**Background**
A small robot-fighting club needs a servo-driven frog robot for its indoor table bouts. It must entertain as much as fight: walk, hop, turn its head, push with two arms and throw out a tongue. The driver uses the club's own console, whose commands arrive by radio.

**Goals**
- Push or lift 50 g at the claws and at the tongue's tip.
- The tongue reaches at least 100 mm farther forward than when parked, within half a second.
- Get up unaided after falling on its back.
- Walk for 10 minutes on a charge.
- Change the battery between bouts with one screwdriver.

**Constraints**
- One robot a year.
- Parked, it fits a carrying case of 430 x 320 x 240 mm inside. Mass at most 2 kg.
- Supply of 11.1 V nominal, to suit the club's chargers. One switch on the outside stops every drive.
- An opponent may pin the trunk and pull at the head with 75 N. A fall puts 115 N on a shoulder or on the back. Landing on one toe or heel must bend nothing.
- Dry indoor use on a flat floor.
- Parts and outside work within 2,500 euros, with nothing spent on tooling for this robot alone.
- The maker is a one-room robot workshop with bench tools, printers, a small lathe and a small mill. Job shops nearby offer moulding, casting, machining, sheet work, gear cutting, plastics forming and coating, and hobby dealers deliver within days.

# The design

**What the bout asks of the joints**

I design for 1.5 kg. That makes the 75 N pull on the head about five times the robot's weight. For joint torques I take 17 N, because the mass may grow.

A frog hops from a deep crouch, and the crouch is also what fits the case. With a 73 mm thigh and a 95 mm shin, both nearly level, the weight on one leg asks 17 x 0.095 = 1.6 N m of the knee and 17 x 0.073 = 1.2 N m of the thigh. A 4.0 N m hobby servo, which I rate at half its stall torque, covers both. At stall, two knees push with 2 x 4.0 / 0.095 = 84 N, five times the weight, so a hop is plausible. The same sum sets the landing load in the crouch: above 42 N on one foot the knee gives way. Straighter legs pass on more, so taught hops must end crouched.

Hip roll needs about 17 x 0.032 = 0.54 N m. It gets the same servo, since a hard landing comes through it.

**Keeping the soles flat without ankle motors**

The obvious leg has a servo at the ankle. The heel lies 91 mm behind the ankle, so that servo would have to hold 42 x 0.091 = 3.8 N m. It would be another strong one in each leg: 130 g more, and two more of the dearest parts in the budget. I make thigh and shin parallelograms instead. A rod beside each link keeps the knee block upright and the sole parallel to the trunk.

The price is force in the rods. In the crouch, the shin's rod acts 12.3 mm from the ankle: 3800 / 12.3 = about 310 N. The thigh rod carries about 370 N in the crouch and 620 N at the ends of its range, where its lever shrinks to 12.5 mm. Rods of 6 x 3 mm in 7075-T6 buckle at 1060 N (shin) and 1790 N (thigh). Their 6 mm bow weighs more: it brings the thigh rod to 620 x 6 / 18 + 620 / 18 = about 240 MPa, against a yield of about 460. Both mechanisms stay about 20 degrees from dead centre. Links and rods bow away from each other so that they can pass in one plane.

Without ankle roll, the frog has to bring its weight over a foot before it lifts the other. Each foot is 90 x 159 mm and starts 6 mm from the centre line, so a small shift is enough. Turning the heavy head gives it.

**A tongue that parks under the chin**

A sliding tongue needs its whole stroke again inside the head, whose box is 114 mm long and already holds board and receiver. A three-cell scissor has at least seven working pins, each with play, and cannot aim up or down. I use a two-link arm: 80 mm from the drive axis to the aim axis, then rails and two blades. Folded, the drive link hangs 27 degrees behind plumb. Unfolded, it gains 80 + 80 x sin 27° = 116 mm. The drive turns 117 degrees at 315 deg/s: 0.37 s unloaded.

With 50 g at the tip, the aim joint needs about 0.1 N m and the drive about 0.25 N m. The aim servo is a light one of 1.0 N m, 13 g lighter. It gives way at 1.0 / 0.144 = 7 N on the tip, which protects the arm. The drive is a strong one.

The neck also gets a light servo: its axis is vertical, so weight puts no torque on it. A shoulder with 50 g in the claw needs about 0.2 N m, but getting up takes an estimated 0.9 to 1.0 N m at each. That is all a light servo has at stall, so both shoulders get the strong one, rated at 2.0 N m, for 26 g and some cost more. That makes nine strong servos and two light ones, all with one case size, so one set of hole patterns serves every joint.

**Sheet around servos**

At one robot a year, with no money for tooling, the frame must come straight from drawings. Milling each U-shaped bracket from solid wastes most of the block and takes several set-ups. Printing looks cheap, but the shoulder rules it out. In a side fall the 3 mm plate bends at 115 x 32.5 = 3.7 N m over an 18 mm strip, about 140 MPa, and I estimate 320 MPa at the worst corner. Printed nylon at 45 MPa would need 8 mm; it would weigh about the same and be less than half as stiff.

So the frame is laser-cut aluminium, bent where needed and anodised. Bent pieces are 5052-H32, which takes a bend radius of one thickness. The knee bracket alone is 6061, bent in the T4 temper and then aged to T6, because a landing on toe or heel asks more of it than 5052 guarantees. A trial bend comes first. Flat links, rods, shoulder plates, jaw and ring are 7075-T6. The feet are 6061-T6, because studs are clinched into them. Most sheet is 1.5 mm. Trunk frame, battery plate, head frame, feet, claws and eyes are 2 mm, and rods, shoulder plates and neck plate are 3 mm. Leg and tongue ties are sawn from bar, drilled and tapped.

Every link spans its servo. One plate is screwed to the horn; a second runs on a brass hub in the rear boss, so the output shaft is not bent sideways. The free leg pivots are turned brass bushes over clinched standoffs, with 0.04 mm of running play.

The neck needs more, because four small horn screws should not carry a 75 N pull. Two standoffs reach past the deck to a 3 mm plate beneath it, which bears on an acetal washer after 0.05 mm of movement. The plate bends at 75 x 20 = 1500 N mm, about 55 MPa at the post holes. The deck's nose is cut so that those posts clear it by 0.8 mm at a quarter turn.

To get up, the arms swing 115 degrees back and the claws push on the floor. The inner arm link has to pass the shoulder plate, so that link is cranked and the plate has a 3.5 mm slit for it.

**Power and leads**

All servos stalled take 9 x 2.4 + 2 x 0.8 = 23 A. An 850 mAh three-cell pack rated at 30C gives 25 A. A 15 A fuse passes a short hop and blows only if nearly all of them stay stalled. Fewer can overheat behind it, and guarding against that is missed so far: each servo lead needs a resettable fuse that passes a hop but opens before a stalled motor burns out. Stalling both kinds of servo must show its size. The rocker switch is a 25 A one, since 20 A would fall short of full stall. It sits in the open on a tab at the rear of the deck. The low-voltage alarm is fed from behind that switch, so a stored pack is not drained. Servos and board accept 12 V, so the pack is charged only to 4.0 V a cell.

The pack hangs low at the back in a sheet guard. The leads of the leg and arm servos run in open loops beside the limbs and through grommets in the deck. They are tied down there and rise to the head in a slack loop of 135 mm, where a quarter turn needs 120 mm.

**Building and servicing it**

Servos are centred first. The neck servo goes on the deck, then the head with its yoke. The battery plate and the finished arms follow, then the legs, each built aside and screwed up under the deck. Tongue, control board, ring and eyes come next, and battery and guard last. To change the pack I pull three plugs, undo two M3 screws, slide the guard back and open two straps. The pack's own plugs then come out through a grommet in the battery plate.

**Check against the brief**

- Case: met. Parked it is 387 x 285 x 216 mm over blades, screw heads and eyes, within 430 x 320 x 240.
- Mass: met. The design figure is 1.5 kg, but my tally of parts is nearer 1.7 kg of the 2 kg allowed, to be weighed.
- 50 g at claws and tongue: met, within half of stall torque.
- Tongue: reach met, 116 mm. Time is 0.37 s unloaded, to be tested under load.
- Walking, hopping and turning the head: to be tested.
- Getting up: to be tested, and the weakest promise. I estimate 0.9 to 1.0 N m at each shoulder, at most half of the 2.0 N m at which its servo is rated.
- 10 minutes: to be tested. At an estimated 3 A and 80% of the charge, about what 4.0 V a cell gives, 0.68 Ah lasts 14 minutes, less the reserve at the alarm.
- Battery with one screwdriver: met.
- 11.1 V and outside stop: met. Suiting the club's chargers stays open: I must ask whether they can stop at 4.0 V a cell, since the usual 4.2 V makes 12.6 V, too much for servos and board.
- Radio console: to be tested with the receiver, once the club has named its protocol.
- Dry indoor use, one robot a year: met. The control board is open, and no piece needs tooling.
- 75 N on the head and 115 N in a fall: to be tested; the sums above leave margin at the shoulder (320 of about 460 MPa) and, for a pull straight up, at the neck. An upward pull at a corner of the jaw also tilts the yoke with 75 x 0.096 = 7.2 N m. That and the guard's back under 115 N must be worked out.
- Toe or heel landing: to be tested. I estimate 170 MPa in the knee bracket's cheeks at the ends of travel, even though the cheeks have no windows. 5052 would guarantee a yield of only 160; 6061-T6 gives 240, which is 1.4 times the estimate. The knee cap and the hip and ankle brackets, all in 5052, and the feet still need the same sum.
- Budget: not costed; prices and quotes must be added up against 2,500 euros before I order. Leaving out ankle servos, using one servo case throughout and cutting sheet without tooling all serve it.

Some other limits remain. The light servos have resin gears that a hard blow can strip; the club has yet to say whether spare gears will do or metal ones are needed. Nothing has a brake, so the frog sags into its crouch when switched off. The alarm reads the whole pack, not each cell, and only warns. That one I don't accept: a cell run too low can burn at its next charge, so a cut-off that watches each cell must open the supply. This need is missed: I still have to choose one that passes 23 A, and find room for it and its wires near the pack.

The fuses in the servo leads and this cut-off are not yet in the model that follows. Both must be in before the frog is released to you.

design.py (build123d, millimetres) builds the pieces and their assembly, and ends with product, the parts list, where each made piece names the folder of its shop programs. Its other words: bodies: what moves as one, the first standing still; joins: how the copies of a body hold; joints: a tree, each at 0 in the pose drawn; loops: pins that close a linkage; cables: drawn only; order: each copy with the way it comes from, and how far; show: about six seconds of the product at work; yearly: how many are made in a year; spec: the ratings, loads, sizes and flows of such a product; drives: what moves each axis; tools: tool points with their payload; balances: it walks, flies, swims or balances. Part 1 of 3:

FILE: design.py
"""Gadget .: a hobby fighting robot with eleven servos in a skeleton of anodised sheet.

The frog faces -y in a full crouch; its left side is +x and its neck axis is the z axis.
"""
from collections import defaultdict
from math import cos, radians, sin

from build123d import *

# ---- Sheet and holes (the inside radius of every bend is one thickness)
THIN, THICK, HEAVY = 1.5, 2, 3
M2, M3 = 2, 3
M2_CLOSE, M2_CLEAR, M3_CLOSE, M3_CLEAR = 2.2, 2.4, 3.2, 3.4  # close where the screws carry torque
M2_SINK = 4.5  # ISO 10642 head
CLINCH_HOLE = 4.2  # for self-clinching M3 nuts and standoffs

# ---- Servo, KRS-4000 size: output axis along z, tail toward +x
SERVO_HEAD, SERVO_TAIL, SERVO_WIDTH, SERVO_HALF = 12, 31, 32, 14.5
HORN_D, HORN_FACE, HORN_THICK, HORN_PCD = 20, 18.5, 2.3, 15
HORN_PILOT_D, TAIL_PILOT_D, TAIL_PILOT_HOLE = 6.9, 8, 8.4
SIDE_HOLES = [(x, y) for x in (14, 27) for y in (-12, 12)]
TAIL_HOLES = [(y, z) for y in (-9.5, 9.5) for z in (-8, 8)]
HORN_HOLES = [(HORN_PCD / 2 * cos(radians(a)), HORN_PCD / 2 * sin(radians(a))) for a in (45, 135, 225, 315)]
BOSS_D, BOSS_FACE, BOSS_RECESS, BOSS_RECESS_DEPTH = 11, 16.5, 5, 1.2  # the idler boss and its centring
CASE_THREAD, IDLER_THREAD = 6, 8  # depth of the tapped holes
LEAD_PORT = (21, -6)  # x and z, on both narrow faces

# ---- What every joint shares
CHEEK_PLAY = 0.1  # on each side of a servo in its bracket; the side screws draw the cheeks in
CHEEK_IN = SERVO_HALF + CHEEK_PLAY
CHEEK_OUT = CHEEK_IN + THIN
LINK_IN, LINK_OUT = HORN_FACE, HORN_FACE + THIN
RUNNING_PLAY, COLLAR_D, PIVOT_CHAMFER = 0.04, 9, 0.3  # of every hub and bush
HUB_BORE, HUB_HOLE, HUB_FLOAT, HUB_SPIGOT = 7, 3.1, 0.2, 1  # a link floats so far each way
BUSH_BORE, BUSH_HOLE, BUSH_FLOAT, PIVOT_STANDOFF = 6, 4.25, 0.1, 4  # a bush slips over its clinched standoff
HUB_COLLAR, BUSH_LENGTH = LINK_IN - HUB_FLOAT - BOSS_FACE, LINK_OUT + BUSH_FLOAT - CHEEK_OUT
THRUST_D, THRUST_BORE, THRUST_THICK = 18, COLLAR_D + 0.1, LINK_IN - BOSS_FACE - 0.05
LINK_SPACER_D, LINK_SPACER_HOLE, SPACER_SEAT, SPACER_PRESS = 6, 2.2, 4, 0.03
HORN_EYE_R = 11
YOKE_POSTS = [(-20, -8), (-20, 8)]  # round the head of the neck and roll servos

# ---- Legs: thigh and shin are parallelograms, so the sole stays parallel to the trunk
LEG_X, HIP_Y = 32, 20
THIGH, KNEE_BLOCK, SHIN, SHIN_DIP, ANKLE_Z = 73, 42, 95, 3, 13
THIGH_ROD_AT, SHIN_ROD_AT = (30, -21), (34, 10.5)  # behind the link's own pivot, the thigh's below it and the shin's above
LEG_LINK_WIDTH, LINK_BOW, ROD_WIDTH, ROD_BOW, ROD_EYE_R = 15, 4.5, 6, 6, 6
PIVOT_EDGE = 6.5  # sheet round a clinched standoff
LEG_TIE_BAR, LEG_TIE_PITCH, LEG_TIE_WINDOW, LEG_TIE_EYES = (20, 6), 14, 16, (13.2, 7)  # two lesser holes beside the window: place and size
KNEE_SCREW = SIDE_HOLES[1][::-1]  # the servo stands on its head
HIP_BACK = 38.5  # thigh axis to the roll horn
KNEE_Y, KNEE_Z = HIP_Y - THIGH, ANKLE_Z + SHIN * sin(radians(SHIN_DIP))
ANKLE_Y, HIP_Z = KNEE_Y + SHIN * cos(radians(SHIN_DIP)), KNEE_Z + KNEE_BLOCK
ROLL_Y = HIP_Y + HIP_BACK + HORN_FACE
FOOT_WIDTH, FOOT_LENGTH, FOOT_X, FOOT_Y = 90, 159, 51, 53
FOOT_RAIL, FOOT_BAR, FOOT_PAD, FOOT_BRACE, BRACE_ANGLE = 7.5, 9.5, 20, 3.5, 55
FOOT_SPINE = 28  # width of the inner rail ahead of the ankle
ANKLE_STUDS = [(u, v) for u in (9, 24) for v in (-6, 6)]  # behind and beside the ankle
THIGH_TIE = 0.28  # where along the outer link the knee's lead is tied

# ---- Trunk
DECK_Z = HIP_Z + SERVO_TAIL  # underside
TRUNK_HALF, TRUNK_DEPTH, TRUNK_FLANGE = 51, 33, 17
DECK_FRONT, DECK_BACK, WALL_FRONT, WALL_BACK, WALL_RIB = 20, 96, 62, 131, 13
NOSE_ROOT = 12  # where the deck widens behind the neck, clear of the yoke's posts at a quarter turn
FLANGE_Z = DECK_Z - TRUNK_DEPTH  # underside
GROMMET_X, GROMMET_Y, GROMMET_HOLE, GROMMET_BORE = 24, 45, 15, 12
SWITCH_X, SWITCH_Y, SWITCH_CUT = -30, 107, (12.9, 19.2)  # 21 x 15 snap-in rocker
SHOULDER_SCREWS = [(61, 77), (61, 109)]
GUARD_SCREW = (58, 124)
BATTERY, BATTERY_Y, BATTERY_PAD, STRAP_X, STRAP_WIDTH = (60, 30, 22), 121, 2, 22, 10
GUARD_HALF, GUARD_BACK, GUARD_DEPTH, GUARD_RISE = 49, 17, 26, 22  # inside, from the middle of the battery plate's underside
GUARD_FOOT, GUARD_VENT, PACK_STOP = 14, 7, (18, 28, 10)  # a stop lies between each end of the pack and the guard's side, under the leads
HOLDER_X, HOLDER_PITCH = 8, 22  # fuse on the left, socket on the right
ALARM, BALANCE_CAP, MOUTH_X, MOUTH_Z = (14, 8, 22), (14, 8, 7), 16, 13.5  # back to back on the guard; the alarm opens to the left, the cap to the right
ALARM_PLUG, BALANCE_PLUG, XH_PITCH, XH_DEPTH, XH_LEAD_IN = (7.3, 5.7, 8), (12.3, 5.7, 8), 2.5, 6, 0.3  # JST XH, two and four pins
LEAD_X, LEAD_Y = -40, 42  # the power wires' grommets in battery plate and deck; an XT30 plug passes them
LOOM, DECK_TIE_Y = (11.4, 8.4), 64  # width and height of the bundle to the head, and where it is tied down

# ---- Arms
ARM_X, SHOULDER_Y = 120, 94
SHOULDER_Z = FLANGE_Z + THICK - SERVO_TAIL
UPPER_ARM, FOREARM, ELBOW_ANGLE, ELBOW_PITCH = 70, 91, 36.5, 14
ARM_WIDTH, FOREARM_WIDTH = 21, 25
SHOULDER_WINDOW, SHOULDER_RECESS, LINK_SLIT = (-18, 13, 9), (8, 0.8), 3.5  # x, length and width; outer end and depth; width
SHOULDER_STEP = (-52, -31, 1)  # from x, to x, and depth
CRANK_FROM, CRANK_TO, CRANK_DROP, CRANK_WIDTH = 28, 44, 12.5, 10.5  # of the inner arm link
CLAW_WIDTH, CLAW_PALM, CLAW_FINGER, CLAW_TIP, CLAW_SPREAD, CLAW_CLOSE = 28, 21, 43, 33, 4, 17
CLAW_SCREWS = [(v, w) for v in (-4.5, 4.5) for w in (-5.5, 5.5)]

# ---- Head: heights count from the neck horn
NECK_Z = DECK_Z + THICK + SERVO_HALF
HEAD_Z = NECK_Z + HORN_FACE
HEAD_HALF, HEAD_BACK, HEAD_SIDE = 36, 39, 31
JAW_Y, JAW_TOP, JAW_WIDTH, JAW_DEPTH = -75, 36.5, 121, 53
JAW_SCREWS = [(x, z) for z in (10, -5) for x in (-7, 7)]
RING_Y, RING_Z, RING_TILT, RING_D, RING_RIM, RING_SPOKE = -10, 50.5, 10, 134, 7, 9
EYE_X, EYE_FOOT, EYE_R, EYE_HEIGHT, EYE_FLANGE = 24.5, 30, 12, 34, 16
POST_Y, POST_WIDTH, POST_PITCH, POST_DROP = 11, 24, 14, 26  # behind the ring's centre; the side screws
EYE_SCREWS = [POST_Y - 3.5, POST_Y + 3.5]
BOARD, BOARD_Y, BOARD_SPACER = (35, 45, 1.6), -24, 6
BOARD_HOLES = [(x, y) for x in (-14.5, 14.5) for y in (-19.5, 19.5)]
HEADER_X, HEADER_PITCH, HEADER_BASE, PLUG_HEIGHT = 12.5, 2.54, 2.5, 14  # 0.1 inch servo headers
POWER_AT, POWER_PLUG = (0, -17), (10, 5.4, 12)  # XT30
RECEIVER_PORT, PC_PORT = (0, 9), (0, -9.5)  # the board's two serial ports
HEADER_PIN, PLUG_GRIP = 0.64, 0.04
RECEIVER, RECEIVER_Y = (44, 26, 13), 25
LOOM_Y = 48  # the loom's grommet in the head's floor
LOOM_TIE_Y, WALL_TIE_Y, WALL_BAR = 26, -46, 5  # cable ties on the ring's rear spoke and on the right side's top bar

# ---- Tongue: a two-link arm that unfolds from the mouth
DRIVE_Y, DRIVE_Z, DRIVE_LEAN = -139, 10.5, 22
ROOT_TOP, ROOT_WEB, ROOT_VISOR = 18, (-104, -90), 40
TONGUE_LINK, TONGUE_LINK_LEAN = 80, 27
AIM_HOLES = SIDE_HOLES[2:]  # the pair at the servo's tail
RAIL_LENGTH, RAIL_HEIGHT, BLADE_GAP, BLADE_SCREW_X = 64, 18, 18, 9
TIE_AT, TIE_BAR, TIE_RISE, TIE_PITCH, TIE_THREAD = 29.5, (5, 20), 3, 8, 6
DIAMONDS = [(19, 21, 17), (49, 16.5, 14), (70, 11.5, 9.5)]  # distance from the root, half width, hole

STANDING, HANGING = (Align.CENTER, Align.CENTER, Align.MIN), (Align.CENTER, Align.CENTER, Align.MAX)


# ================================================================ modelling aids
def polar(r, angle):
    return r * cos(radians(angle)), r * sin(radians(angle))


def outline(*points, mode=Mode.ADD):
    """A polygon in the sketch at hand; a third number rounds that corner."""
    with BuildSketch() as shape:
        Polygon(*[p[:2] for p in points], align=None)
        for x, y, r in (p for p in points if len(p) == 3):
            fillet(shape.vertices().sort_by_distance((x, y, 0))[0], r)
    add(shape.sketch, mode=mode)


def both_sides(*points):
    """The right half of an outline, followed by its mirror image."""
    return [*points, *[(-p[0], *p[1:]) for p in reversed(points) if p[0]]]


def corners(sketch):
    """The sharp corners of a sketch."""
    ends = [(edge @ u, edge % u) for edge in sketch.edges() for u in (0, 1)]

    def sharp(vertex):
        a, b = [way for at, way in ends if (at - Vector(vertex)).length < 1e-4]
        return a.cross(b).length > 0.01

    return sketch.vertices().filter_by(sharp)


def holes(d, *centres):
    with Locations(*centres):
        Circle(d / 2, mode=Mode.SUBTRACT)


def slot(length, width, centre, angle=0):
    with Locations(centre):
        SlotOverall(length, width, rotation=angle, mode=Mode.SUBTRACT)


def horn_holes():
    """A link's end at a servo: the bore takes the horn's pilot or an idler hub."""
    holes(HUB_BORE, (0, 0))
    holes(M2_CLOSE, *HORN_HOLES)


def tail_holes():
    """Where a plate sits on a servo's tail; x runs across the case, y along its axis."""
    holes(TAIL_PILOT_HOLE, (0, 0))
    holes(M2_CLEAR, *TAIL_HOLES)


def bowed_bar(length, bow, width):
    """A round-ended bar from the origin along x; gives its centre line."""
    line = Edge.make_three_point_arc((0, 0), (length / 2, bow), (length, 0))
    SlotArc(line, width)
    return line


def fold(face, at, toward, width, angle=90, t=THIN):
    """Adds a bend to the sheet drawn on the plane `face`, at the edge whose middle is `at` and which
    looks `toward` (degrees). Gives the flange's plane: x along the bend, y away from it."""
    root, up = face.from_local_coords(at), face.z_dir
    out = face.x_dir.rotate(Axis((0, 0, 0), up), toward)
    along = out.cross(up)
    centre = root + up * (2 * t if angle > 0 else -t)
    with BuildSketch(Plane(root + up * t / 2, along, out)) as section:
        Rectangle(width, t)
    revolve(section.sketch, Axis(centre, along if angle > 0 else -along), abs(angle))
    turn = Axis((0, 0, 0), along)
    return Plane(centre + (root - centre).rotate(turn, angle), along, up.rotate(turn, angle))


def flange(width, length, r=2):
    """A plain flange with round corners, in a sketch on the plane that fold gives."""
    outline(*both_sides((width / 2, 0), (width / 2, length, r)))


# ================================================================ trunk
def make_trunk_frame():
    """A hat section: the deck carries the neck and roll servos, the brims carry the shoulders.
    The main switch sits on a tab at the back, clear of the loom and of the floor in a fall."""
    edge, nose, knee = TRUNK_HALF - 2 * THICK, SERVO_WIDTH / 2, 2 * THICK - TRUNK_DEPTH
    brim_in, brim_out, bend_back = TRUNK_HALF + THICK, TRUNK_HALF + TRUNK_FLANGE, ROLL_Y + 6
    wall = Plane.YZ.offset(TRUNK_HALF - THICK)
    with BuildPart() as frame:
        with BuildSketch():
            outline((0, -SERVO_HEAD), (nose, -SERVO_HEAD, 11), (nose, NOSE_ROOT, 3), (edge, DECK_FRONT), (edge, bend_back + 3, 2), (edge - 12, DECK_BACK, 12), (0, DECK_BACK))
            holes(BOSS_D + 2, (0, 0))
            holes(M2_CLEAR, *[(y, x) for x, y in SIDE_HOLES if y > 0])
            with Locations((LEG_X, ROLL_Y)):
                tail_holes()
            holes(GROMMET_HOLE, (GROMMET_X, GROMMET_Y), (0, LEAD_Y))
            slot(5, THICK, (LOOM[0] / 2 + THICK / 2, DECK_TIE_Y), 90)
            slot(26, 18, (0, 81))
        extrude(amount=THICK)
        fold(Plane.XY, (edge, (DECK_FRONT + bend_back) / 2), 0, bend_back - DECK_FRONT, -90, THICK)
        with BuildSketch(wall):
            outline((DECK_FRONT, -THICK), (DECK_FRONT, -9, 3), (WALL_FRONT - 20, -WALL_RIB, 20), (WALL_FRONT, -WALL_RIB, 5), (WALL_FRONT, knee), (WALL_BACK, knee),
                    (WALL_BACK, knee + 4, 3), (bend_back, -5, 3), (bend_back, -THICK))
            holes(11, (76, -15.5))
            holes(8, (92, -18))
        extrude(amount=THICK)
        fold(wall, ((WALL_FRONT + WALL_BACK) / 2, knee), -90, WALL_BACK - WALL_FRONT, 90, THICK)
        with BuildSketch(Plane.XY.offset(-TRUNK_DEPTH)):
            outline((brim_in, WALL_FRONT), (brim_out, WALL_FRONT, 6), (brim_out, WALL_BACK - 16, 14), (brim_in + 6, WALL_BACK, 4), (brim_in, WALL_BACK))
            holes(M3_CLEAR, *SHOULDER_SCREWS, GUARD_SCREW)
            slot(22, 7, (SHOULDER_SCREWS[0][0], SHOULDER_Y - 1), 90)
        extrude(amount=THICK)
        mirror(about=Plane.YZ)
        with BuildSketch(), Locations((SWITCH_X, SWITCH_Y)):
            with Locations((0, -2.5)):
                RectangleRounded(SWITCH_CUT[0] + 9, SWITCH_CUT[1] + 12, 4)
            Rectangle(*SWITCH_CUT, mode=Mode.SUBTRACT)
        extrude(amount=THICK)
    return frame.part


def make_battery_plate():
    """Ties the trunk's brims at the back; the pack hangs under it, and its rear edge backs the guard."""
    front, back, notch = -BATTERY[1] / 2, GUARD_BACK, STRAP_WIDTH / 2 + 1
    with BuildPart() as plate:
        with BuildSketch():
            outline(*both_sides((50, front, 3), (55, front - 3, 3), (67, front - 3, 3), (66, 0, 12), (57, 12, 12), (42, back, 15), (STRAP_X + notch, back, 1),
                                (STRAP_X + notch, -front), (STRAP_X - notch, -front), (STRAP_X - notch, back, 1)))
            holes(M3_CLEAR, *[(s * x, y - BATTERY_Y) for x, y in (SHOULDER_SCREWS[1], GUARD_SCREW) for s in (1, -1)])
            with GridLocations(2 * HOLDER_X, HOLDER_PITCH, 2, 2):
                Circle(M2 / 2, mode=Mode.SUBTRACT)
            for s in (1, -1):
                slot(22, 14, (s * STRAP_X, 0), 90)
            slot(22, 7, (0, 0), 90)
            holes(GROMMET_HOLE, (LEAD_X, 0), (-LEAD_X, 0))
        extrude(amount=THICK)
    return plate.part


def make_battery_guard():
    """A tray round the pack and its leads. Its back rises above plug and fuse and takes a backward fall; two screws free it."""
    edge, front, back = GUARD_HALF - THIN, -BATTERY[1] / 2, GUARD_BACK - THIN
    lip, side_back, side_height = edge - THIN, back - THIN, GUARD_DEPTH - 3 * THIN
    floor, middle, top = Plane.XY.offset(-GUARD_DEPTH - THIN), (front + side_back) / 2, GUARD_DEPTH - THIN + GUARD_RISE
    with BuildPart() as guard:
        with BuildSketch(floor):
            outline((0, front), (edge, front), (edge, side_back), (lip, back), (0, back))
            with GridLocations(GUARD_VENT + 3, GUARD_VENT + 4, 6, 2):
                Circle(GUARD_VENT / 2, mode=Mode.SUBTRACT)
        extrude(amount=THIN)
        side = fold(floor, (edge, middle), 0, side_back - front)
        with BuildSketch(side):
            half, foot = (side_back - front) / 2, middle + BATTERY_Y - GUARD_SCREW[1]
            notch, lug = foot + GUARD_FOOT / 2, GUARD_DEPTH - THIN - 0.1  # ahead of its foot each side props itself on the plate
            outline((-half, 0), (half, 0), (half, lug, 2), (notch + THIN, lug, 1), (notch + THIN, side_height - THIN, 0.7), (notch, side_height - THIN, 0.7), (notch, side_height), (-half, side_height, 1))
        extrude(amount=THIN)
        with BuildSketch(fold(side, (foot, side_height), 90, GUARD_FOOT, -90)):
            reach = GUARD_SCREW[0] - GUARD_HALF - 2 * THIN
            flange(GUARD_FOOT, reach + PIVOT_EDGE, 5)
            holes(CLINCH_HOLE, (0, reach))
        extrude(amount=THIN)
        mirror(about=Plane.YZ)
        with BuildSketch(fold(floor, (0, back), 90, 2 * lip)):
            outline(*both_sides((lip, 0), (lip, GUARD_DEPTH + 1, 6), (22, top, 10)))
        extrude(amount=THIN)
    return guard.part


# ================================================================ arms
def make_shoulder_plate():
    """The left one; the origin is over the servo's tail. Its wide middle is stepped down."""
    root, (window_x, window_length, window_width) = TRUNK_HALF + THICK + 0.5 - ARM_X, SHOULDER_WINDOW
    slit_in, slit_out = (-(LINK_IN + LINK_OUT + k * LINK_SLIT) / 2 for k in (1, -1))
    with BuildPart() as plate:
        with BuildSketch() as plan:
            outline((17.5, -23, 5), (17.5, 21, 5), (-26, 23, 4), (-30, 28, 2), (-53, 27, 2), (-56, 21, 2), (root, 25, 2), (root, -21, 6),
                    (-53, -36, 4), (-29, -32, 2), (-27, -24, 3), (slit_in, -21, 1.5),
                    (slit_in, 0), (slit_out, 0), (slit_out, -19, 1.5))  # the window is slit open, so that the arm can reach back and right the frog
            slot(window_length, window_width, (window_x, 0))
            fillet(corners(plan), 1)
            holes(TAIL_PILOT_HOLE, (0, 0))
            slot(11, 5, (-41, -3), 110)
            holes(3.4, (-47, -18), (-34, 11))
            slot(12, 4.5, (-60, -1), 105)
            holes(M3, *[(x - ARM_X, y - SHOULDER_Y) for x, y in SHOULDER_SCREWS])
        extrude(amount=HEAVY)
        with BuildSketch(Plane.XY.offset(HEAVY)), Locations(((window_x + SHOULDER_RECESS[0] - window_width / 2) / 2, 0)):
            SlotCenterToCenter(SHOULDER_RECESS[0] - window_width / 2 - window_x, window_width)
        extrude(amount=-SHOULDER_RECESS[1], mode=Mode.SUBTRACT)
        with BuildSketch(Plane.XY.offset(HEAVY)), Locations((sum(SHOULDER_STEP[:2]) / 2, 0)):
            Rectangle(SHOULDER_STEP[1] - SHOULDER_STEP[0], 80)
        extrude(amount=-SHOULDER_STEP[2], mode=Mode.SUBTRACT)
        with Locations(*[(z, y, HEAVY) for y, z in TAIL_HOLES]):
            CounterSinkHole(M2_CLEAR / 2, M2_SINK / 2, counter_sink_angle=90)
    return plate.part


def make_right_shoulder_plate():
    with BuildPart() as plate:
        add(make_shoulder_plate())
        mirror(about=Plane.YZ, mode=Mode.REPLACE)
    return plate.part


def elbow_holes():
    holes(6, (UPPER_ARM, 0))
    with Locations((UPPER_ARM, 0)), PolarLocations(ELBOW_PITCH / 2, 2, -ELBOW_ANGLE):
        Circle(M3_CLEAR / 2, mode=Mode.SUBTRACT)


def make_upper_arm_link():
    """The outer one, on the horn."""
    with BuildPart() as link:
        with BuildSketch():
            with Locations((UPPER_ARM / 2, 0)):
                SlotCenterToCenter(UPPER_ARM, ARM_WIDTH)
            with Locations((UPPER_ARM, 0)):
                Circle(FOREARM_WIDTH / 2)
            horn_holes()
            for x in (19, 35, 51):
                slot(13, 10, (x, 0))
            holes(3, *[(x, y) for x in (27, 43) for y in (-7, 7)])
            elbow_holes()
        extrude(amount=THIN)
    return link.part


def make_inner_arm_link():
    """On the idler; y points down. It is cranked round the shoulder plate, which it passes when the arm reaches back."""
    half, low = ARM_WIDTH / 2, CRANK_DROP + CRANK_WIDTH
    with BuildPart() as link:
        with BuildSketch():
            outline((-half, -half, half - 0.5), (CRANK_FROM - 3, -half, 5), (CRANK_FROM, CRANK_DROP, 2), (CRANK_FROM + 7, CRANK_DROP, 3), (CRANK_TO, -half, 5),
                    (UPPER_ARM, -half), (UPPER_ARM, half), (CRANK_TO + 10, half, 12), (CRANK_TO - 4, low, 12), (CRANK_FROM - 7, low, 12), (6, half, 12), (-half, half, half - 0.5))
            with Locations((UPPER_ARM, 0)):
                Circle(FOREARM_WIDTH / 2)
            holes(HUB_BORE, (0, 0))
            slot(14, 9, (16, 2), 70)
            slot(11, 9, (52, -1), -45)
            elbow_holes()
        extrude(amount=THIN)
    return link.part


def make_forearm():
    """A chain of rings whose end is bent inward to carry the claw."""
    end, half, inner = FOREARM - 2 * THIN, FOREARM_WIDTH / 2, LINK_IN - 2 * THIN
    rings = [(x, 0) for x in (24, 48, 72)]
    with BuildPart() as forearm:
        with BuildSketch() as side:
            with Locations((0, 0), rings[0], rings[1]):
                Circle(half)
            outline((0, -half + 3), (rings[2][0] - 14, -half + 3), (rings[2][0] - 6, -half), (end, -half), (end, half), (rings[2][0] - 6, half), (rings[2][0] - 14, half - 3), (0, half - 3))
            fillet(side.vertices().filter_by(lambda v: v.X < end), 3)
            holes(6, (0, 0))
            holes(M3_CLEAR, (-ELBOW_PITCH / 2, 0), (ELBOW_PITCH / 2, 0))
            holes(16, *rings)
        extrude(amount=THIN)
        with BuildSketch(fold(Plane.XY, (end, 0), 0, FOREARM_WIDTH, -90)):
            flange(FOREARM_WIDTH, inner - 2.5)
            holes(M2_CLEAR, *[(v, inner - w) for v, w in CLAW_SCREWS if w > 0])
        extrude(amount=THIN)
    return forearm.part


def rosette(y):
    holes(8.5, (0, y))
    with Locations((0, y)), PolarLocations(9, 6, 90):
        Circle(3, mode=Mode.SUBTRACT)


def make_claw_finger():
    """Two make a fixed fork: their feet meet in the palm, and they spread and then close toward their tips."""
    half, seam = CLAW_WIDTH / 2, 0.25  # no punch fits a one-piece fork, so the palm is split
    with BuildPart() as finger:
        with BuildSketch():
            outline((seam, -half), (CLAW_PALM / 2, -half), (CLAW_PALM / 2, half), (seam, half))
            holes(5, (0, 0))
            holes(M2_CLEAR, *[(v, w) for v, w in CLAW_SCREWS if v > 0])
        extrude(amount=THICK)
        root = fold(Plane.XY, (CLAW_PALM / 2, 0), 0, CLAW_WIDTH, 90 - CLAW_SPREAD, THICK)
        with BuildSketch(root):
            Rectangle(CLAW_WIDTH, CLAW_FINGER, align=(Align.CENTER, Align.MIN))
            rosette(CLAW_FINGER - 18)
        extrude(amount=THICK)
        with BuildSketch(fold(root, (0, CLAW_FINGER), 90, CLAW_WIDTH, CLAW_CLOSE, THICK)):
            flange(CLAW_WIDTH, CLAW_TIP)
            rosette(CLAW_TIP / 2 + 1.5)
        extrude(amount=THICK)
    return finger.part


# ================================================================ legs
def make_hip_bracket():
    """On the roll horn; its cheeks hold the thigh servo and the thigh rod's pivot."""
    top, bottom, back = 15.5, THIGH_ROD_AT[1] - PIVOT_EDGE, HIP_BACK - 2 * THIN
    cheek = Plane.XY.offset(CHEEK_IN)
    with BuildPart() as bracket:
        with BuildSketch(cheek):
            outline((back, bottom), (back, top), (10.5, top, 3), (10.5, -top, 3), (23, bottom, 5))
            holes(M2_CLEAR, *SIDE_HOLES)
            holes(CLINCH_HOLE, THIGH_ROD_AT)
            holes(11, (20, 0))
        extrude(amount=THIN)
        fold(cheek, (back, (top + bottom) / 2), 0, top - bottom, -90)
        mirror(about=Plane.XY)
        with BuildSketch(Plane.YZ.offset(HIP_BACK - THIN)):
            with Locations(((top + bottom) / 2, 0)):
                Rectangle(top - bottom, 2 * (CHEEK_IN - THIN))
            horn_holes()
            holes(M3_CLEAR, *YOKE_POSTS)
        extrude(amount=THIN)
    return bracket.part


def yoke_plate(eye, thickness):
    reach, half = YOKE_POSTS[1][0] - 4.5, YOKE_POSTS[1][1] + 4.5
    with BuildPart() as plate:
        with BuildSketch():
            outline((eye + 1.5, -eye, eye - 0.5), (eye + 1.5, eye, eye - 0.5), (reach, half + 1, 4), (reach, -half - 1, 4))
            holes(HUB_BORE, (0, 0))
            holes(M3_CLEAR, *YOKE_POSTS)
        extrude(amount=thickness)
    return plate.part


def make_idler_plate():
    """Closes the yoke of each hip on the servo's idler."""
    return yoke_plate(6, THIN)


def make_neck_plate():
    """Closes the neck's yoke under the deck, and is stiff enough to take a pull on the head."""
    return yoke_plate(8, HEAVY)


def leg_tie_screws(length):
    """In a leg link, about its middle."""
    return [(length / 2 + k * LEG_TIE_PITCH / 2, -LINK_BOW) for k in (1, -1)]


def leg_link(length):
    """Bowed away from its rod, so that the two pass each other near the dead centres."""
    with BuildPart() as link:
        with BuildSketch() as side:
            line = bowed_bar(length, -LINK_BOW, LEG_LINK_WIDTH)
            Circle(HORN_EYE_R)
            fillet(corners(side), 12)
            horn_holes()
            holes(BUSH_BORE, (length, 0))
            holes(M3_CLOSE, *leg_tie_screws(length))
            slot(length / 2 - 26, 7, line @ 0.26, -6)
            slot(length / 2 - 22, 7, line @ 0.77, 7)
        extrude(amount=THIN)
    return link.part


def make_thigh_link():
    return leg_link(THIGH)


def make_shin_link():
    return leg_link(SHIN)


def make_leg_tie():
    """A length of flat bar between a pair of links; two screws at each end pass the horn's torque on to the inner link."""
    with BuildPart() as tie:
        with BuildSketch():
            Rectangle(*LEG_TIE_BAR)
        extrude(amount=LINK_IN, both=True)
        for s in (1, -1):
            with Locations(Plane((0, 0, s * LINK_IN), (1, 0, 0), (0, 0, s))), GridLocations(LEG_TIE_PITCH, 0, 2, 1):
                Hole(M3 / 2, depth=TIE_THREAD)
        with Locations(Plane.XZ):
            Hole(LEG_TIE_WINDOW / 2)
            with GridLocations(0, 2 * LEG_TIE_EYES[0], 1, 2):
                Hole(LEG_TIE_EYES[1] / 2)
    return tie.part


def leg_rod(length):
    """Holds the sole level."""
    with BuildPart() as rod:
        with BuildSketch() as side:
            bowed_bar(length, ROD_BOW, ROD_WIDTH)
            with Locations((0, 0), (length, 0)):
                Circle(ROD_EYE_R)
            fillet(corners(side), 6)
            holes(BUSH_BORE, (0, 0), (length, 0))
        extrude(amount=HEAVY)
    return rod.part


def make_thigh_rod():
    return leg_rod(THIGH)


def make_shin_rod():
    return leg_rod(SHIN)


def make_knee_bracket():
    """Straddles the knee servo's tail; its cheeks reach back to the pivots of both rods, and are solid round the clinched standoffs."""
    front, back, top = -17.5, 19, SERVO_TAIL - THIN
    thigh_rod = (THIGH_ROD_AT[0], KNEE_BLOCK + THIGH_ROD_AT[1])
    low, high = SHIN_ROD_AT[1] - PIVOT_EDGE, thigh_rod[1] + PIVOT_EDGE
    cheek = Plane.XY.offset(CHEEK_IN)
    with BuildPart() as bracket:
        with BuildSketch(cheek):
            outline((front, top), (front, top - 7, 2), (7, top - 7, 3), (7, KNEE_SCREW[1] - 3.5, 3), (SHIN_ROD_AT[0] - 5, low, 5),
                    (SHIN_ROD_AT[0] + 8, low, 5), (thigh_rod[0] + 5.5, high, 5), (back, high, 1), (back, top))
            holes(CLINCH_HOLE, SHIN_ROD_AT, thigh_rod)
            holes(M2_CLEAR, KNEE_SCREW)
        extrude(amount=THIN)
        fold(cheek, ((front + back) / 2, top), 90, back - front, -90)
        mirror(about=Plane.XY)
        with BuildSketch(Plane.XZ.offset(-SERVO_TAIL - THIN)):
            with Locations(((front + back) / 2, 0)):
                Rectangle(back - front, 2 * (CHEEK_IN - THIN))
            tail_holes()
        extrude(amount=THIN)
    return bracket.part


def make_knee_cap():
    """Lies on the knee bracket; the thigh links pivot on its ears."""
    half, pivot = 13, KNEE_BLOCK - SERVO_TAIL - 3 * THIN
    with BuildPart() as cap:
        with BuildSketch():
            Rectangle(2 * half, 2 * (CHEEK_IN - THIN))
            tail_holes()
        extrude(amount=THIN)
        for toward in (90, -90):
            with BuildSketch(fold(Plane.XY, polar(CHEEK_IN - THIN, toward), toward, 2 * half)):
                outline(*both_sides((half, 0), (half, 4, 3), (4.5, pivot + PIVOT_EDGE, 5)))
                holes(CLINCH_HOLE, (0, pivot))
            extrude(amount=THIN)
    return cap.part


def make_ankle_bracket():
    """The origin is on the ankle axis; the shin rod's pivot lies behind it."""
    front, back, sole, ear = -8, SHIN_ROD_AT[0] + PIVOT_EDGE, THICK - ANKLE_Z, SHIN_ROD_AT[1] + PIVOT_EDGE
    cheek, low = Plane.XY.offset(CHEEK_IN), sole + 2 * THIN
    with BuildPart() as bracket:
        with BuildSketch(cheek):
            outline((front, low), (back, low), (back, ear, 6), (SHIN_ROD_AT[0] - 6, ear, 6), (14, PIVOT_EDGE, 10), (front, PIVOT_EDGE, 6))
            holes(CLINCH_HOLE, (0, 0), SHIN_ROD_AT)
            holes(9, (22, 1.5))
            holes(6, (10.5, 0), (33.5, 0))
        extrude(amount=THIN)
        fold(cheek, ((front + back) / 2, low), -90, back - front, -90)
        mirror(about=Plane.XY)
        with BuildSketch(Plane.XZ.offset(-sole - THIN)):
            with Locations(((front + back) / 2, 0)):
                Rectangle(back - front, 2 * (CHEEK_IN - THIN))
            holes(M3_CLEAR, *ANKLE_STUDS)
        extrude(amount=THIN)
    return bracket.part


def make_foot():
    """An open frame with a diamond of braces; the right foot is the left one turned over."""
    x, y = FOOT_WIDTH / 2, FOOT_LENGTH / 2
    inner_x, inner_y = x - FOOT_RAIL, y - FOOT_BAR
    ankle_x, ankle_y, seat = LEG_X - FOOT_X, ANKLE_Y - FOOT_Y, LEG_X + CHEEK_IN - THIN - FOOT_X
    brace, pad = (14.5, 37.5), y - FOOT_PAD + 2  # a brace's middle; where a corner pad begins
    with BuildPart() as foot:
        with BuildSketch() as plan:
            RectangleRounded(FOOT_WIDTH, FOOT_LENGTH, 8)
            Rectangle(2 * inner_x, 2 * inner_y, mode=Mode.SUBTRACT)
            Rectangle(FOOT_WIDTH, FOOT_BAR)
            with GridLocations(2 * x - FOOT_PAD - 2, 2 * y - FOOT_PAD - 2, 2, 2):
                RectangleRounded(FOOT_PAD, FOOT_PAD, 6)
            for sx, sy in ((1, 1), (1, -1), (-1, 1), (-1, -1)):
                with Locations((sx * brace[0], sy * brace[1])):
                    SlotCenterToCenter(2 * brace[1] / sin(radians(BRACE_ANGLE)), FOOT_BRACE, rotation=-sx * sy * BRACE_ANGLE)
            # The inner rail widens to the seat of the ankle bracket, for a landing on toe or heel
            outline((1 - x, -pad), (2 - inner_x, -pad), (FOOT_SPINE - x, -brace[1] + 1), (FOOT_SPINE - x, ankle_y - 14), (seat, ankle_y), (seat, ankle_y + 34),
                    (FOOT_SPINE - x + 2, ankle_y + 44), (FOOT_SPINE - x + 2, brace[1] + 2), (2 - inner_x, pad), (1 - x, pad))
            with Locations((-2, 21)):
                SlotOverall(24, 15, rotation=30)
            fillet(corners(plan), 1)
            holes(4, (2, 23))
            slot(30, 8, (ankle_x - 18, ankle_y + 16), 90)
            with GridLocations(FOOT_WIDTH - FOOT_PAD, FOOT_LENGTH - FOOT_PAD, 2, 2):
                Circle(2.5, mode=Mode.SUBTRACT)
            holes(M3, *[(ankle_x + v, ankle_y + u) for u, v in ANKLE_STUDS])
        extrude(amount=THICK)
    return foot.part


# ================================================================ head
def ring_plane():
    """The underside of the head ring, raised at the front."""
    return Plane((0, RING_Y, RING_Z), (1, 0, 0), (0, *polar(1, 90 - RING_TILT)))


def post_screws():
    """Where a ring post is screwed to the head's side, as y and z in the head."""
    return [tuple(ring_plane().from_local_coords((0, POST_Y + k * POST_PITCH / 2, -2 * THIN - POST_DROP)))[1:] for k in (1, -1)]


def make_head_frame():
    """A channel on the neck horn. Its lip is as wide as the floor, for it carries the jaw and the whole tongue.
    The loom comes up through a tail of the floor, so that only what lies under the head flexes."""
    edge, front, low = HEAD_HALF - 2 * THICK, JAW_Y + 2 * THICK, 2 * THICK
    lip, side_front, bar, tail = edge - THICK, front + THICK, HEAD_SIDE - WALL_BAR, GROMMET_HOLE / 2 + 3
    with BuildPart() as frame:
        with BuildSketch():
            outline((0, front), (lip, front), (edge, side_front), (edge, HEAD_BACK), (tail, HEAD_BACK, 4), (tail, LOOM_Y + tail, tail - 1), (0, LOOM_Y + tail))
            horn_holes()
            holes(GROMMET_HOLE, (0, LOOM_Y))
            holes(M3_CLEAR, *[(y, x) for x, y in YOKE_POSTS])
            holes(M2_CLEAR, *[(x, BOARD_Y + y) for x, y in BOARD_HOLES])
            slot(34, 15, (0, RECEIVER_Y + 2))
            slot(22, 17, (0, -39), 90)
            slot(32, 9, (23, -46), 90)
            slot(22, 7, (24, RECEIVER_Y - 2), 90)
        extrude(amount=THICK)
        fold(Plane.XY, (edge, (side_front + HEAD_BACK) / 2), 0, HEAD_BACK - side_front, t=THICK)
        with BuildSketch(Plane.YZ.offset(HEAD_HALF - THICK)):
            outline((side_front, low), (HEAD_BACK, low), (HEAD_BACK, HEAD_SIDE, 8), (12, HEAD_SIDE, 4), (6, bar, 4),
                    (-12, bar, 4), (-18, HEAD_SIDE, 4), (JAW_Y + 0.5, HEAD_SIDE, 2), (JAW_Y + 0.5, low + 5, 2))
            outline((-69, 10, 3), (-47, 10, 2), (-62, bar, 2), (-69, bar, 3), mode=Mode.SUBTRACT)
            outline((-40, 10, 3), (-21, 10, 3), (-21, bar, 3), (-56, bar, 2), mode=Mode.SUBTRACT)
            slot(24, 16, (22, 18))
            holes(M2_CLEAR, *post_screws())
        extrude(amount=THICK)
        mirror(about=Plane.YZ)
        with BuildSketch(fold(Plane.XY, (0, front), -90, 2 * lip, t=THICK)):
            outline(*both_sides((lip, 0), (lip, 6, 2), (14, JAW_SCREWS[0][1] + 1, 4)))
            holes(M3_CLEAR, *[(x, z - low) for x, z in JAW_SCREWS[:2]])
        extrude(amount=THICK)
    return frame.part


def make_ring_post():
    """Carries the ring and an eye; the origin is under the middle of the eye's foot."""
    edge, half = HEAD_HALF - EYE_X - THIN, POST_WIDTH / 2
    with BuildPart() as post:
        with BuildSketch():
            outline((edge, -half), (edge, half), (-4, half, 4), (-4, -half, 4))
            holes(M2_CLEAR, *[(0, y - POST_Y) for y in EYE_SCREWS])
        extrude(amount=THIN)
        with BuildSketch(fold(Plane.XY, (edge, 0), 0, POST_WIDTH, -90)):
            outline(*both_sides((half, 0), (half, 3, 4), (half + 4, 9, 10), (half + 1, POST_DROP + 5, 6)))
            holes(11, (0, 11.5))
            holes(M2_CLEAR, (-POST_PITCH / 2, POST_DROP), (POST_PITCH / 2, POST_DROP))
        extrude(amount=THIN)
    return post.part


def make_jaw():
    """A circle's segment that hangs open; the tongue's leads pass through its windows."""
    radius = (JAW_WIDTH ** 2 / 4 + JAW_DEPTH ** 2) / (2 * JAW_DEPTH)
    with BuildPart() as jaw:
        with BuildSketch() as front:
            with Locations((0, radius - JAW_DEPTH)):
                Circle(radius)
            Rectangle(2 * radius, 2 * radius, align=(Align.CENTER, Align.MIN), mode=Mode.SUBTRACT)
            fillet(front.vertices().group_by(Axis.Y)[-1], 1.5)
            slot(32, 12, (0, -14))
            for s in (1, -1):
                outline((s * 21, -9, 5), (s * 53, -9, 4), (s * 42, -24, 6), (s * 21, -22, 5), mode=Mode.SUBTRACT)
                slot(15, 10, (s * 28, -32), s * 35)
            holes(M3_CLEAR, *[(x, z - JAW_TOP) for x, z in JAW_SCREWS])
        extrude(amount=THIN)
    return jaw.part


def make_head_ring():
    with BuildPart() as ring:
        with BuildSketch() as plan:
            Circle(RING_D / 2)
            Circle(RING_D / 2 - RING_RIM, mode=Mode.SUBTRACT)
            Rectangle(RING_D - RING_RIM, RING_SPOKE)
            Rectangle(RING_SPOKE, RING_D - RING_RIM)
            with Locations((0, (EYE_FLANGE + 3) / 2)):  # seat of the eyes
                Rectangle(2 * EYE_X + EYE_FOOT - 8, EYE_FLANGE + 3)
            fillet(corners(plan).sort_by_distance((0, 0, 0))[:2], 9)
            fillet(corners(plan), 3)
            slot(11, 8, (0, 10), 90)
            holes(M2_CLEAR, *[(s * EYE_X, y) for y in EYE_SCREWS for s in (1, -1)])
        extrude(amount=THIN)
    return ring.part


def make_eye():
    """Stands plumb on the tilted ring; its foot points backward."""
    heel, centre = 2, EYE_HEIGHT - EYE_R
    with BuildPart() as eye:
        with BuildSketch():
            outline(*both_sides((EYE_FOOT / 2, heel), (EYE_FOOT / 2, heel + 2, 2), (6, heel + EYE_FLANGE, 4)))
            holes(M2_CLEAR, *[(0, y) for y in EYE_SCREWS])
        extrude(amount=THICK)
        with BuildSketch(fold(Plane.XY, (0, heel), -90, EYE_FOOT, 90 - RING_TILT, THICK)):
            outline(*both_sides((EYE_FOOT / 2, 0), (EYE_R + 1, 9, 20), (EYE_R, centre)))
            with Locations((0, centre)):
                Circle(EYE_R)
            holes(4, (0, centre))
            holes(3.5, (-8.5, 6), (8.5, 6))
            holes(2, (-8.5, centre), (8.5, centre))
        extrude(amount=THICK)
    return eye.part


# ================================================================ tongue
def on_drive(x, y):
    """A point on the drive servo's side, as y and z in the head."""
    turned = Vector(x, y).rotate(Axis.Z, DRIVE_LEAN - 90)
    return DRIVE_Y + turned.X, DRIVE_Z + turned.Y


def make_tongue_root():
    """A channel that stands out from the jaw and holds the tongue's drive servo by all eight side holes."""
    front, back = ROOT_WEB
    rear, top, edge = JAW_Y - 3 * THIN, ROOT_TOP - 2 * THIN, CHEEK_IN - THIN
    high, low = JAW_SCREWS[0][1] + 4, JAW_SCREWS[2][1] - 4.5
    (upper_y, upper_z), (lower_y, lower_z) = (on_drive(x, y) for x, y in SIDE_HOLES if y > 0)
    near, far, half = SIDE_HOLES[0][0] - 3.2, SIDE_HOLES[-1][0] + 3.2, SIDE_HOLES[-1][1] + 3.2
    cheek, web = Plane.YZ.offset(CHEEK_IN), Plane.XY.offset(ROOT_TOP - THIN)
    with BuildPart() as root:
        with BuildSketch(cheek):
            outline((rear, low), (rear, high), (rear - 3, high, 1), (back, high - 2, 1), (back, top), (front, top), (front, top - 2, 1),
                    (*on_drive(near, half - 4), 6), (*on_drive(near, -half), 3), (*on_drive(far, -half), 3), (*on_drive(far, half + 2), 10), (rear - 6, low, 5))
            holes(M2_CLOSE, *[on_drive(*at) for at in SIDE_HOLES])
            slot(19, 10, on_drive((near + far) / 2, 0), DRIVE_LEAN)
            outline((rear - 7, low + 5, 3), (rear - 7, top - 7, 3), (front, top - 7, 3), (upper_y + 7, upper_z, 3), (lower_y + 6, lower_z + 2, 3), mode=Mode.SUBTRACT)
        extrude(amount=THIN)
        fold(cheek, ((front + back) / 2, top), 90, back - front, -90)
        fold(cheek, (rear, (high + low) / 2), 0, high - low, -90)
        with BuildSketch(Plane.XZ.offset(-JAW_Y + THIN)):
            outline((edge, low), (edge, high), (2.5, high, 2), (2.5, low, 2))
            holes(M3_CLEAR, *[(x, z) for x, z in JAW_SCREWS if x > 0])
        extrude(amount=THIN)
        mirror(about=Plane.YZ)
        with BuildSketch(web):
            outline(*both_sides((edge, back), (edge, front), (edge - 0.5, front), (edge - 0.5, front - 2)))
            slot(14, 6, (0, back - 6))
        extrude(amount=THIN)
        with BuildSketch(fold(web, (0, front - 2), -90, 2 * edge - 1, -ROOT_VISOR)):
            flange(2 * edge - 1, 15)
            with Locations((0, 8)):
                RectangleRounded(20, 9.5, 2, mode=Mode.SUBTRACT)
        extrude(amount=THIN)
    return root.part


def make_tongue_link():
    """From the drive servo's horn or idler to the tail of the aim servo."""
    at, half = TONGUE_LINK - AIM_HOLES[1][0], AIM_HOLES[1][1] + 4
    side = [(-HORN_EYE_R - 1, HORN_EYE_R + 1.5, 11.5), (at - 13, 9, 12), (at - 3, half, 3), (at + 4, half, 3)]
    with BuildPart() as link:
        with BuildSketch():
            outline(*side, *[(x, -y, r) for x, y, r in reversed(side)])
            horn_holes()
            holes(SPACER_SEAT, *[(at, y) for _, y in AIM_HOLES])
            holes(11, (19, 0))
            slot(20, 9, (41, 0))
        extrude(amount=THIN)
    return link.part


def make_tongue_rail():
    """From the aim servo's horn or idler to the blades."""
    end, half, inner = RAIL_LENGTH - 2 * THIN, RAIL_HEIGHT / 2, LINK_IN - THIN
    with BuildPart() as rail:
        with BuildSketch():
            outline((0, -half), (end, -half), (end, half), (0, half))
            Circle(HORN_EYE_R)
            horn_holes()
            holes(M2_CLEAR, (TIE_AT, -TIE_PITCH / 2), (TIE_AT, TIE_PITCH / 2))
            holes(9, (18.5, 0))
            slot(22, 11, (44.5, 0))
        extrude(amount=THIN)
        with BuildSketch(fold(Plane.XY, (end, 0), 0, RAIL_HEIGHT, -90)):
            flange(RAIL_HEIGHT, inner - 1)
            holes(M3_CLEAR, (0, inner - BLADE_SCREW_X))
        extrude(amount=THIN)
    return rail.part


def make_tongue_tie():
    """A length of flat bar between the rails; the origin is on the rails' centre line."""
    with BuildPart() as tie:
        with BuildSketch(), Locations((0, TIE_RISE)):
            Rectangle(*TIE_BAR)
        extrude(amount=LINK_IN, both=True)
        for s in (1, -1):
            with Locations(Plane((0, 0, s * LINK_IN), (1, 0, 0), (0, 0, s))), GridLocations(0, TIE_PITCH, 1, 2):
                Hole(M2 / 2, depth=TIE_THREAD)
        with Locations(Plane.YZ):
            Hole(M3 / 2)
    return tie.part


def make_tongue_shield():
    """Covers the tie; the rails keep it from turning."""
    with BuildPart() as shield:
        with BuildSketch():
            RectangleRounded(2 * LINK_IN - 0.6, RAIL_HEIGHT, 1)
            holes(M3_CLEAR, (0, 0))
            holes(8.5, (-11.5, 0), (11.5, 0))
        extrude(amount=THIN)
    return shield.part


def make_tongue_blade():
    """Three shrinking diamonds; the lower blade is the upper one turned over."""
    (y1, w1, _), (y2, w2, _), (y3, w3, _) = DIAMONDS
    edge = [(LINK_OUT, 2 * THIN), (LINK_OUT, 2 * THIN + 2, 2), (14, y1 - 7, 1), (w1, y1, 1), (6.5, (y1 + w1 + y2 - w2) / 2, 1), (w2, y2, 1),
            (5, (y2 + w2 + y3 - w3) / 2, 1), (w3, y3, 1), (0, y3 + w3 + 0.5, 7)]
    with BuildPart() as blade:
        with BuildSketch():
            outline(*both_sides(*edge))
            for y, _, d in DIAMONDS:
                holes(d, (0, y))
        extrude(amount=THIN)
        with BuildSketch(fold(Plane.XY, (0, 2 * THIN), -90, 2 * LINK_OUT)):
            flange(2 * LINK_OUT, BLADE_GAP / 2 + 2)
            holes(M3_CLEAR, *[(s * BLADE_SCREW_X, BLADE_GAP / 2 - 2 * THIN) for s in (1, -1)])
        extrude(amount=THIN)
    return blade.part


# ================================================================ pivots
def bush(shank, length, collar, collar_length, hole, spigot=0):
    """A collar on z = 0 with a shank above it; `spigot` is the diameter of a pilot below it."""
    with BuildPart() as turned:
        Cylinder(collar / 2, collar_length, align=STANDING)
        Cylinder(shank / 2, length, align=STANDING)
        if spigot:
            Cylinder(spigot / 2, HUB_SPIGOT, align=HANGING)
        ends = turned.edges().filter_by(GeomType.CIRCLE).sort_by(Axis.Z)
        chamfer([ends[0], ends[-1]], PIVOT_CHAMFER)
        Hole(hole / 2)
    return turned.part


def hub_length(sheet):
    return HUB_COLLAR + sheet + 2 * HUB_FLOAT


def bush_collar(sheet):
    return BUSH_LENGTH - sheet - 2 * BUSH_FLOAT


def hub(sheet):
    """Centred in a servo's rear boss and screwed to it; the link runs on its shank, between its collar and the screw's washer."""
    return bush(HUB_BORE - RUNNING_PLAY, hub_length(sheet), COLLAR_D, HUB_COLLAR, HUB_HOLE, spigot=BOSS_RECESS - RUNNING_PLAY)


def make_idler_hub():
    return hub(THIN)


def make_neck_hub():
    return hub(HEAVY)


def leg_bush(sheet):
    """Centred on a standoff that is clinched into a reamed hole of the cheek, and clamped to that cheek;
    the link or rod runs on its shank, between its collar and the screw's washer."""
    return bush(BUSH_BORE - RUNNING_PLAY, BUSH_LENGTH, COLLAR_D, bush_collar(sheet), BUSH_HOLE)


def make_pivot_bush():
    return leg_bush(THIN)


def make_rod_bush():
    return leg_bush(HEAVY)


def make_link_spacer():
    """Pressed into a tongue link; it stands on the aim servo's side."""
    return bush(SPACER_SEAT + SPACER_PRESS, LINK_OUT - SERVO_HALF - 0.1, LINK_SPACER_D, LINK_IN - SERVO_HALF, LINK_SPACER_HOLE)

def make_thrust_washer():
    """Fills the gap between deck and neck plate to 0.05: the yoke takes a pull on the head once the horn gives that much."""
    with BuildPart() as washer:
        Cylinder(THRUST_D / 2, THRUST_THICK, align=STANDING)
        chamfer(washer.edges().filter_by(GeomType.CIRCLE), PIVOT_CHAMFER)
        Hole(THRUST_BORE / 2)
    return washer.part


# ================================================================ bought units and standard parts
WASHERS = {M2: (6, 0.6), M3: (9, 0.8)}  # captive under a screw's head, ISO 10673 large series
STANDOFF_THREAD = 8  # tapped at each end
LOCK_NUTS = {M2: (4, 1.6, 2.8), M3: (5.5, 2.4, 4)}  # across flats, height of the hexagon and overall
LEAD_D, WIRE_D, ALARM_WIRE_D = 2.2, 3, 1.4  # a servo's three-core lead; a power wire; a wire to the alarm


def make_servo_case():
    """Gear cap, middle case and bottom cover, with motor, gears, potentiometer and driver inside."""
    half = SERVO_WIDTH / 2
    with BuildPart() as case:
        with BuildSketch() as plan:
            outline((-SERVO_HEAD, -half, 11), (SERVO_TAIL, -half, 2), (SERVO_TAIL, half, 2), (-SERVO_HEAD, half, 11))
        extrude(amount=SERVO_HALF, both=True)
        chamfer(case.edges().filter_by(Plane.XY), 1.5)
        with BuildSketch(Plane.XY.offset(6), Plane.XY.offset(-11)):  # seams
            add(plan.sketch)
            offset(amount=-0.3, mode=Mode.SUBTRACT)
        extrude(amount=0.4, mode=Mode.SUBTRACT)
        Cylinder(5, HORN_FACE - HORN_THICK - 0.2, align=STANDING)
        Cylinder(BOSS_D / 2, BOSS_FACE, align=HANGING)
        with Locations(Plane.YZ.offset(SERVO_TAIL)):
            Cylinder(TAIL_PILOT_D / 2, 2, align=STANDING)
            with Locations(*TAIL_HOLES):
                Cylinder(M2 / 2, CASE_THREAD, align=HANGING, mode=Mode.SUBTRACT)
        with Locations(*[(x, y, s * (SERVO_HALF - CASE_THREAD / 2)) for x, y in SIDE_HOLES for s in (1, -1)]):
            Cylinder(M2 / 2, CASE_THREAD, mode=Mode.SUBTRACT)
        with Locations((0, 0, 10)):
            Cylinder(3.05, 10, align=STANDING, mode=Mode.SUBTRACT)
        with Locations((0, 0, -BOSS_FACE)):
            Cylinder(M3 / 2, IDLER_THREAD, align=STANDING, mode=Mode.SUBTRACT)
            Cylinder(BOSS_RECESS / 2, BOSS_RECESS_DEPTH, align=STANDING, mode=Mode.SUBTRACT)
        with Locations(*[(x, y, -SERVO_HALF) for x in (-3, 21) for y in (-9, 9)]):  # case screws
            Cylinder(1.9, 1.2, align=STANDING, mode=Mode.SUBTRACT)
            with Locations((0, 0, 0.2)):
                Cylinder(1.6, 1, align=STANDING)
                with PolarLocations(0, 2, angular_range=180):
                    Box(1.8, 0.45, 0.7, align=STANDING, mode=Mode.SUBTRACT)
        with Locations((9, -half, -1), (9, half, -1)):  # label recesses
            Box(14, 0.6, 12, mode=Mode.SUBTRACT)
        with Locations(*[(LEAD_PORT[0], s * half, LEAD_PORT[1]) for s in (1, -1)]):
            Cylinder(1.6, 3, rotation=(90, 0, 0), mode=Mode.SUBTRACT)
    return case.part


def make_servo_horn():
    """Output shaft with its horn and centre screw."""
    with BuildPart() as horn:
        with Locations((0, 0, HORN_FACE)):
            Cylinder(HORN_D / 2, HORN_THICK, align=HANGING)
            Cylinder(3, HORN_FACE - 10.05, align=HANGING)
            Cylinder(HORN_PILOT_D / 2, THIN, align=STANDING)
        chamfer(horn.edges().sort_by(Axis.Z)[-1], 0.3)
        with Locations((0, 0, HORN_FACE + THIN)), PolarLocations(0, 2, angular_range=180):
            Box(3, 0.7, 2, mode=Mode.SUBTRACT)
        with Locations(*HORN_HOLES):
            Hole(M2 / 2)
    return horn.part


def make_screw(d, length, captive_washer=False):
    """ISO 7045 pan head."""
    r, k = {M2: (2, 1.6), M3: (2.8, 2.4)}[d]
    washer_d, washer = WASHERS[d] if captive_washer else (0, 0)
    with BuildPart() as screw:
        with Locations((0, 0, washer)):
            Cylinder(r, k, align=STANDING)
        fillet(screw.edges().sort_by(Axis.Z)[-1], k / 2)
        if washer:
            Cylinder(washer_d / 2, washer, align=STANDING)
        Cylinder(d / 2, length - washer, align=HANGING)
        with Locations((0, 0, washer + k)), PolarLocations(0, 2, angular_range=180):
            Box(d, d / 4, k, mode=Mode.SUBTRACT)
    return screw.part


def make_sunk_screw(length):
    """ISO 10642 M2."""
    with BuildPart() as screw:
        Cone(M2 / 2, M2_SINK / 2, (M2_SINK - M2) / 2, align=HANGING)
        Cylinder(M2 / 2, length, align=HANGING)
        with BuildSketch():
            RegularPolygon(0.65, 6, major_radius=False)
        extrude(amount=-0.75, mode=Mode.SUBTRACT)
    return screw.part


def make_hexagon(flats, length, d):
    """A spacer or a standoff, tapped from both ends."""
    with BuildPart() as hexagon:
        with BuildSketch():
            RegularPolygon(flats / 2, 6, major_radius=False)
        extrude(amount=length)
        with Locations(Plane.XY.offset(length), -Plane.XY):
            Hole(d / 2, depth=STANDOFF_THREAD)
    return hexagon.part


def make_lock_nut(d):
    """With a nylon insert."""
    flats, hexagon, height = LOCK_NUTS[d]
    with BuildPart() as nut:
        add(make_hexagon(flats, hexagon, d))
        Cylinder(flats / 2 - 0.15, height, align=STANDING)
        Hole(d / 2)
    return nut.part


def make_stud(length):
    """Self-clinching; its head lies flush in the sheet."""
    with BuildPart() as stud:
        Cylinder(M3 / 2, length, align=STANDING)
        chamfer(stud.edges().sort_by(Axis.Z)[-1], 0.35)
    return stud.part


def make_clinch_nut():
    with BuildPart() as nut:
        Cylinder(3.15, 1.5, align=STANDING)
        Cylinder(CLINCH_HOLE / 2, 0.9, align=HANGING)
        Hole(M3 / 2)
    return nut.part


def make_pivot_standoff():
    """Self-clinching, tapped through; its head lies flush inside the cheek."""
    with BuildPart() as post:
        Cylinder(CLINCH_HOLE / 2, PIVOT_STANDOFF, align=STANDING)
        Hole(M3 / 2)
    return post.part


def make_cable_tie(width, height, r):
    """Closed round a strip of sheet, whose far face lies at y = 0, and the leads on its other face."""
    with BuildPart() as tie:
        with BuildSketch():
            outline(*both_sides((width / 2 + 1, -1, 1), (width / 2 + 1, height + 1, r + 1)))
            outline(*both_sides((width / 2, 0), (width / 2, height, r)), mode=Mode.SUBTRACT)
        extrude(amount=1.25, both=True)
        with Locations((0, height + 1.5, 0)):
            Box(4, 3, 4)
    return tie.part


def header_at(side, channel):
    """The middle of a three-pin header on the control board; channel 0 is the rearmost."""
    return side * HEADER_X, (5.5 - channel) * HEADER_PITCH


def make_control_board():
    """24 servo channels, a serial port for the receiver and one for the computer that teaches the motions.
    An XT30 socket is soldered on in place of its own supply plug."""
    with BuildPart() as board:
        with BuildSketch():
            RectangleRounded(*BOARD[:2], 2)
            holes(M2_CLEAR, *BOARD_HOLES)
        extrude(amount=BOARD[2])
        with Locations((0, 0, BOARD[2])):
            with Locations((-HEADER_X, 0), (HEADER_X, 0)):
                Box(3 * HEADER_PITCH, 12 * HEADER_PITCH, HEADER_BASE, align=STANDING)
                with GridLocations(HEADER_PITCH, HEADER_PITCH, 3, 12):
                    Box(HEADER_PIN, HEADER_PIN, HEADER_BASE + 6, align=STANDING)
            with Locations(RECEIVER_PORT, PC_PORT):
                Box(3 * HEADER_PITCH, HEADER_PITCH, HEADER_BASE, align=STANDING)
                with GridLocations(HEADER_PITCH, 0, 3, 1):
                    Box(HEADER_PIN, HEADER_PIN, HEADER_BASE + 6, align=STANDING)
            Box(12, 12, 1.5, align=STANDING)
            with Locations((-4, 15), (4, 15)):
                Cylinder(3.2, 8, align=STANDING)
            with Locations(POWER_AT):
                Box(POWER_PLUG[0] + 2, POWER_PLUG[1] + 2, 8, align=STANDING)
                with Locations((0, 0, 2)):
                    Box(*POWER_PLUG, align=STANDING, mode=Mode.SUBTRACT)
    return board.part


def make_servo_plug():
    """Three-pin housing of 2.54 pitch; the supply is on the middle pin, so it does no harm the wrong way round."""
    with BuildPart() as plug:
        Box(3 * HEADER_PITCH, 2.5, PLUG_HEIGHT, align=STANDING)
        chamfer(plug.edges().filter_by(Axis.Z).group_by(Axis.Y)[0], 0.5)
        with GridLocations(HEADER_PITCH, 0, 3, 1):
            Box(HEADER_PIN - PLUG_GRIP, HEADER_PIN - PLUG_GRIP, 7, align=STANDING, mode=Mode.SUBTRACT)
    return plug.part


def make_power_plug():
    with BuildPart() as plug:
        Box(POWER_PLUG[0] + PLUG_GRIP, POWER_PLUG[1] + PLUG_GRIP, POWER_PLUG[2], align=STANDING)
        chamfer(plug.edges().filter_by(Axis.Z).group_by(Axis.X)[0], 1.5)
    return plug.part


def make_receiver():
    with BuildPart() as receiver:
        Box(*RECEIVER, align=STANDING)
        fillet(receiver.edges().filter_by(Axis.Z), 3)
        chamfer(receiver.edges().group_by(Axis.Z)[-1], 1)
    return receiver.part


def make_battery():
    with BuildPart() as pack:
        Box(*BATTERY, align=HANGING)
        fillet(pack.edges().filter_by(Axis.X), 2)
    return pack.part


def xh_socket(housing, plug_size):
    """A JST XH socket in the housing's top face, which lies at z = 0."""
    Box(*plug_size[:2], XH_DEPTH, align=HANGING, mode=Mode.SUBTRACT)
    chamfer(housing.faces().sort_by(Axis.Z)[-1].inner_wires()[0].edges(), XH_LEAD_IN)


def make_alarm():
    """It takes the switched supply through a two-pin socket, which the balance plug does not fit."""
    with BuildPart() as alarm:
        Box(*ALARM, align=HANGING)
        xh_socket(alarm, ALARM_PLUG)
        with Locations(Plane.XZ.offset(-ALARM[1] / 2) * Pos(0, -15)):  # the buzzer's mouth
            Cylinder(1.5, 4, mode=Mode.SUBTRACT)
    return alarm.part


def make_balance_cap():
    """A blind socket without contacts, which keeps the balance plug between charges."""
    with BuildPart() as cap:
        Box(*BALANCE_CAP, align=HANGING)
        xh_socket(cap, BALANCE_PLUG)
    return cap.part
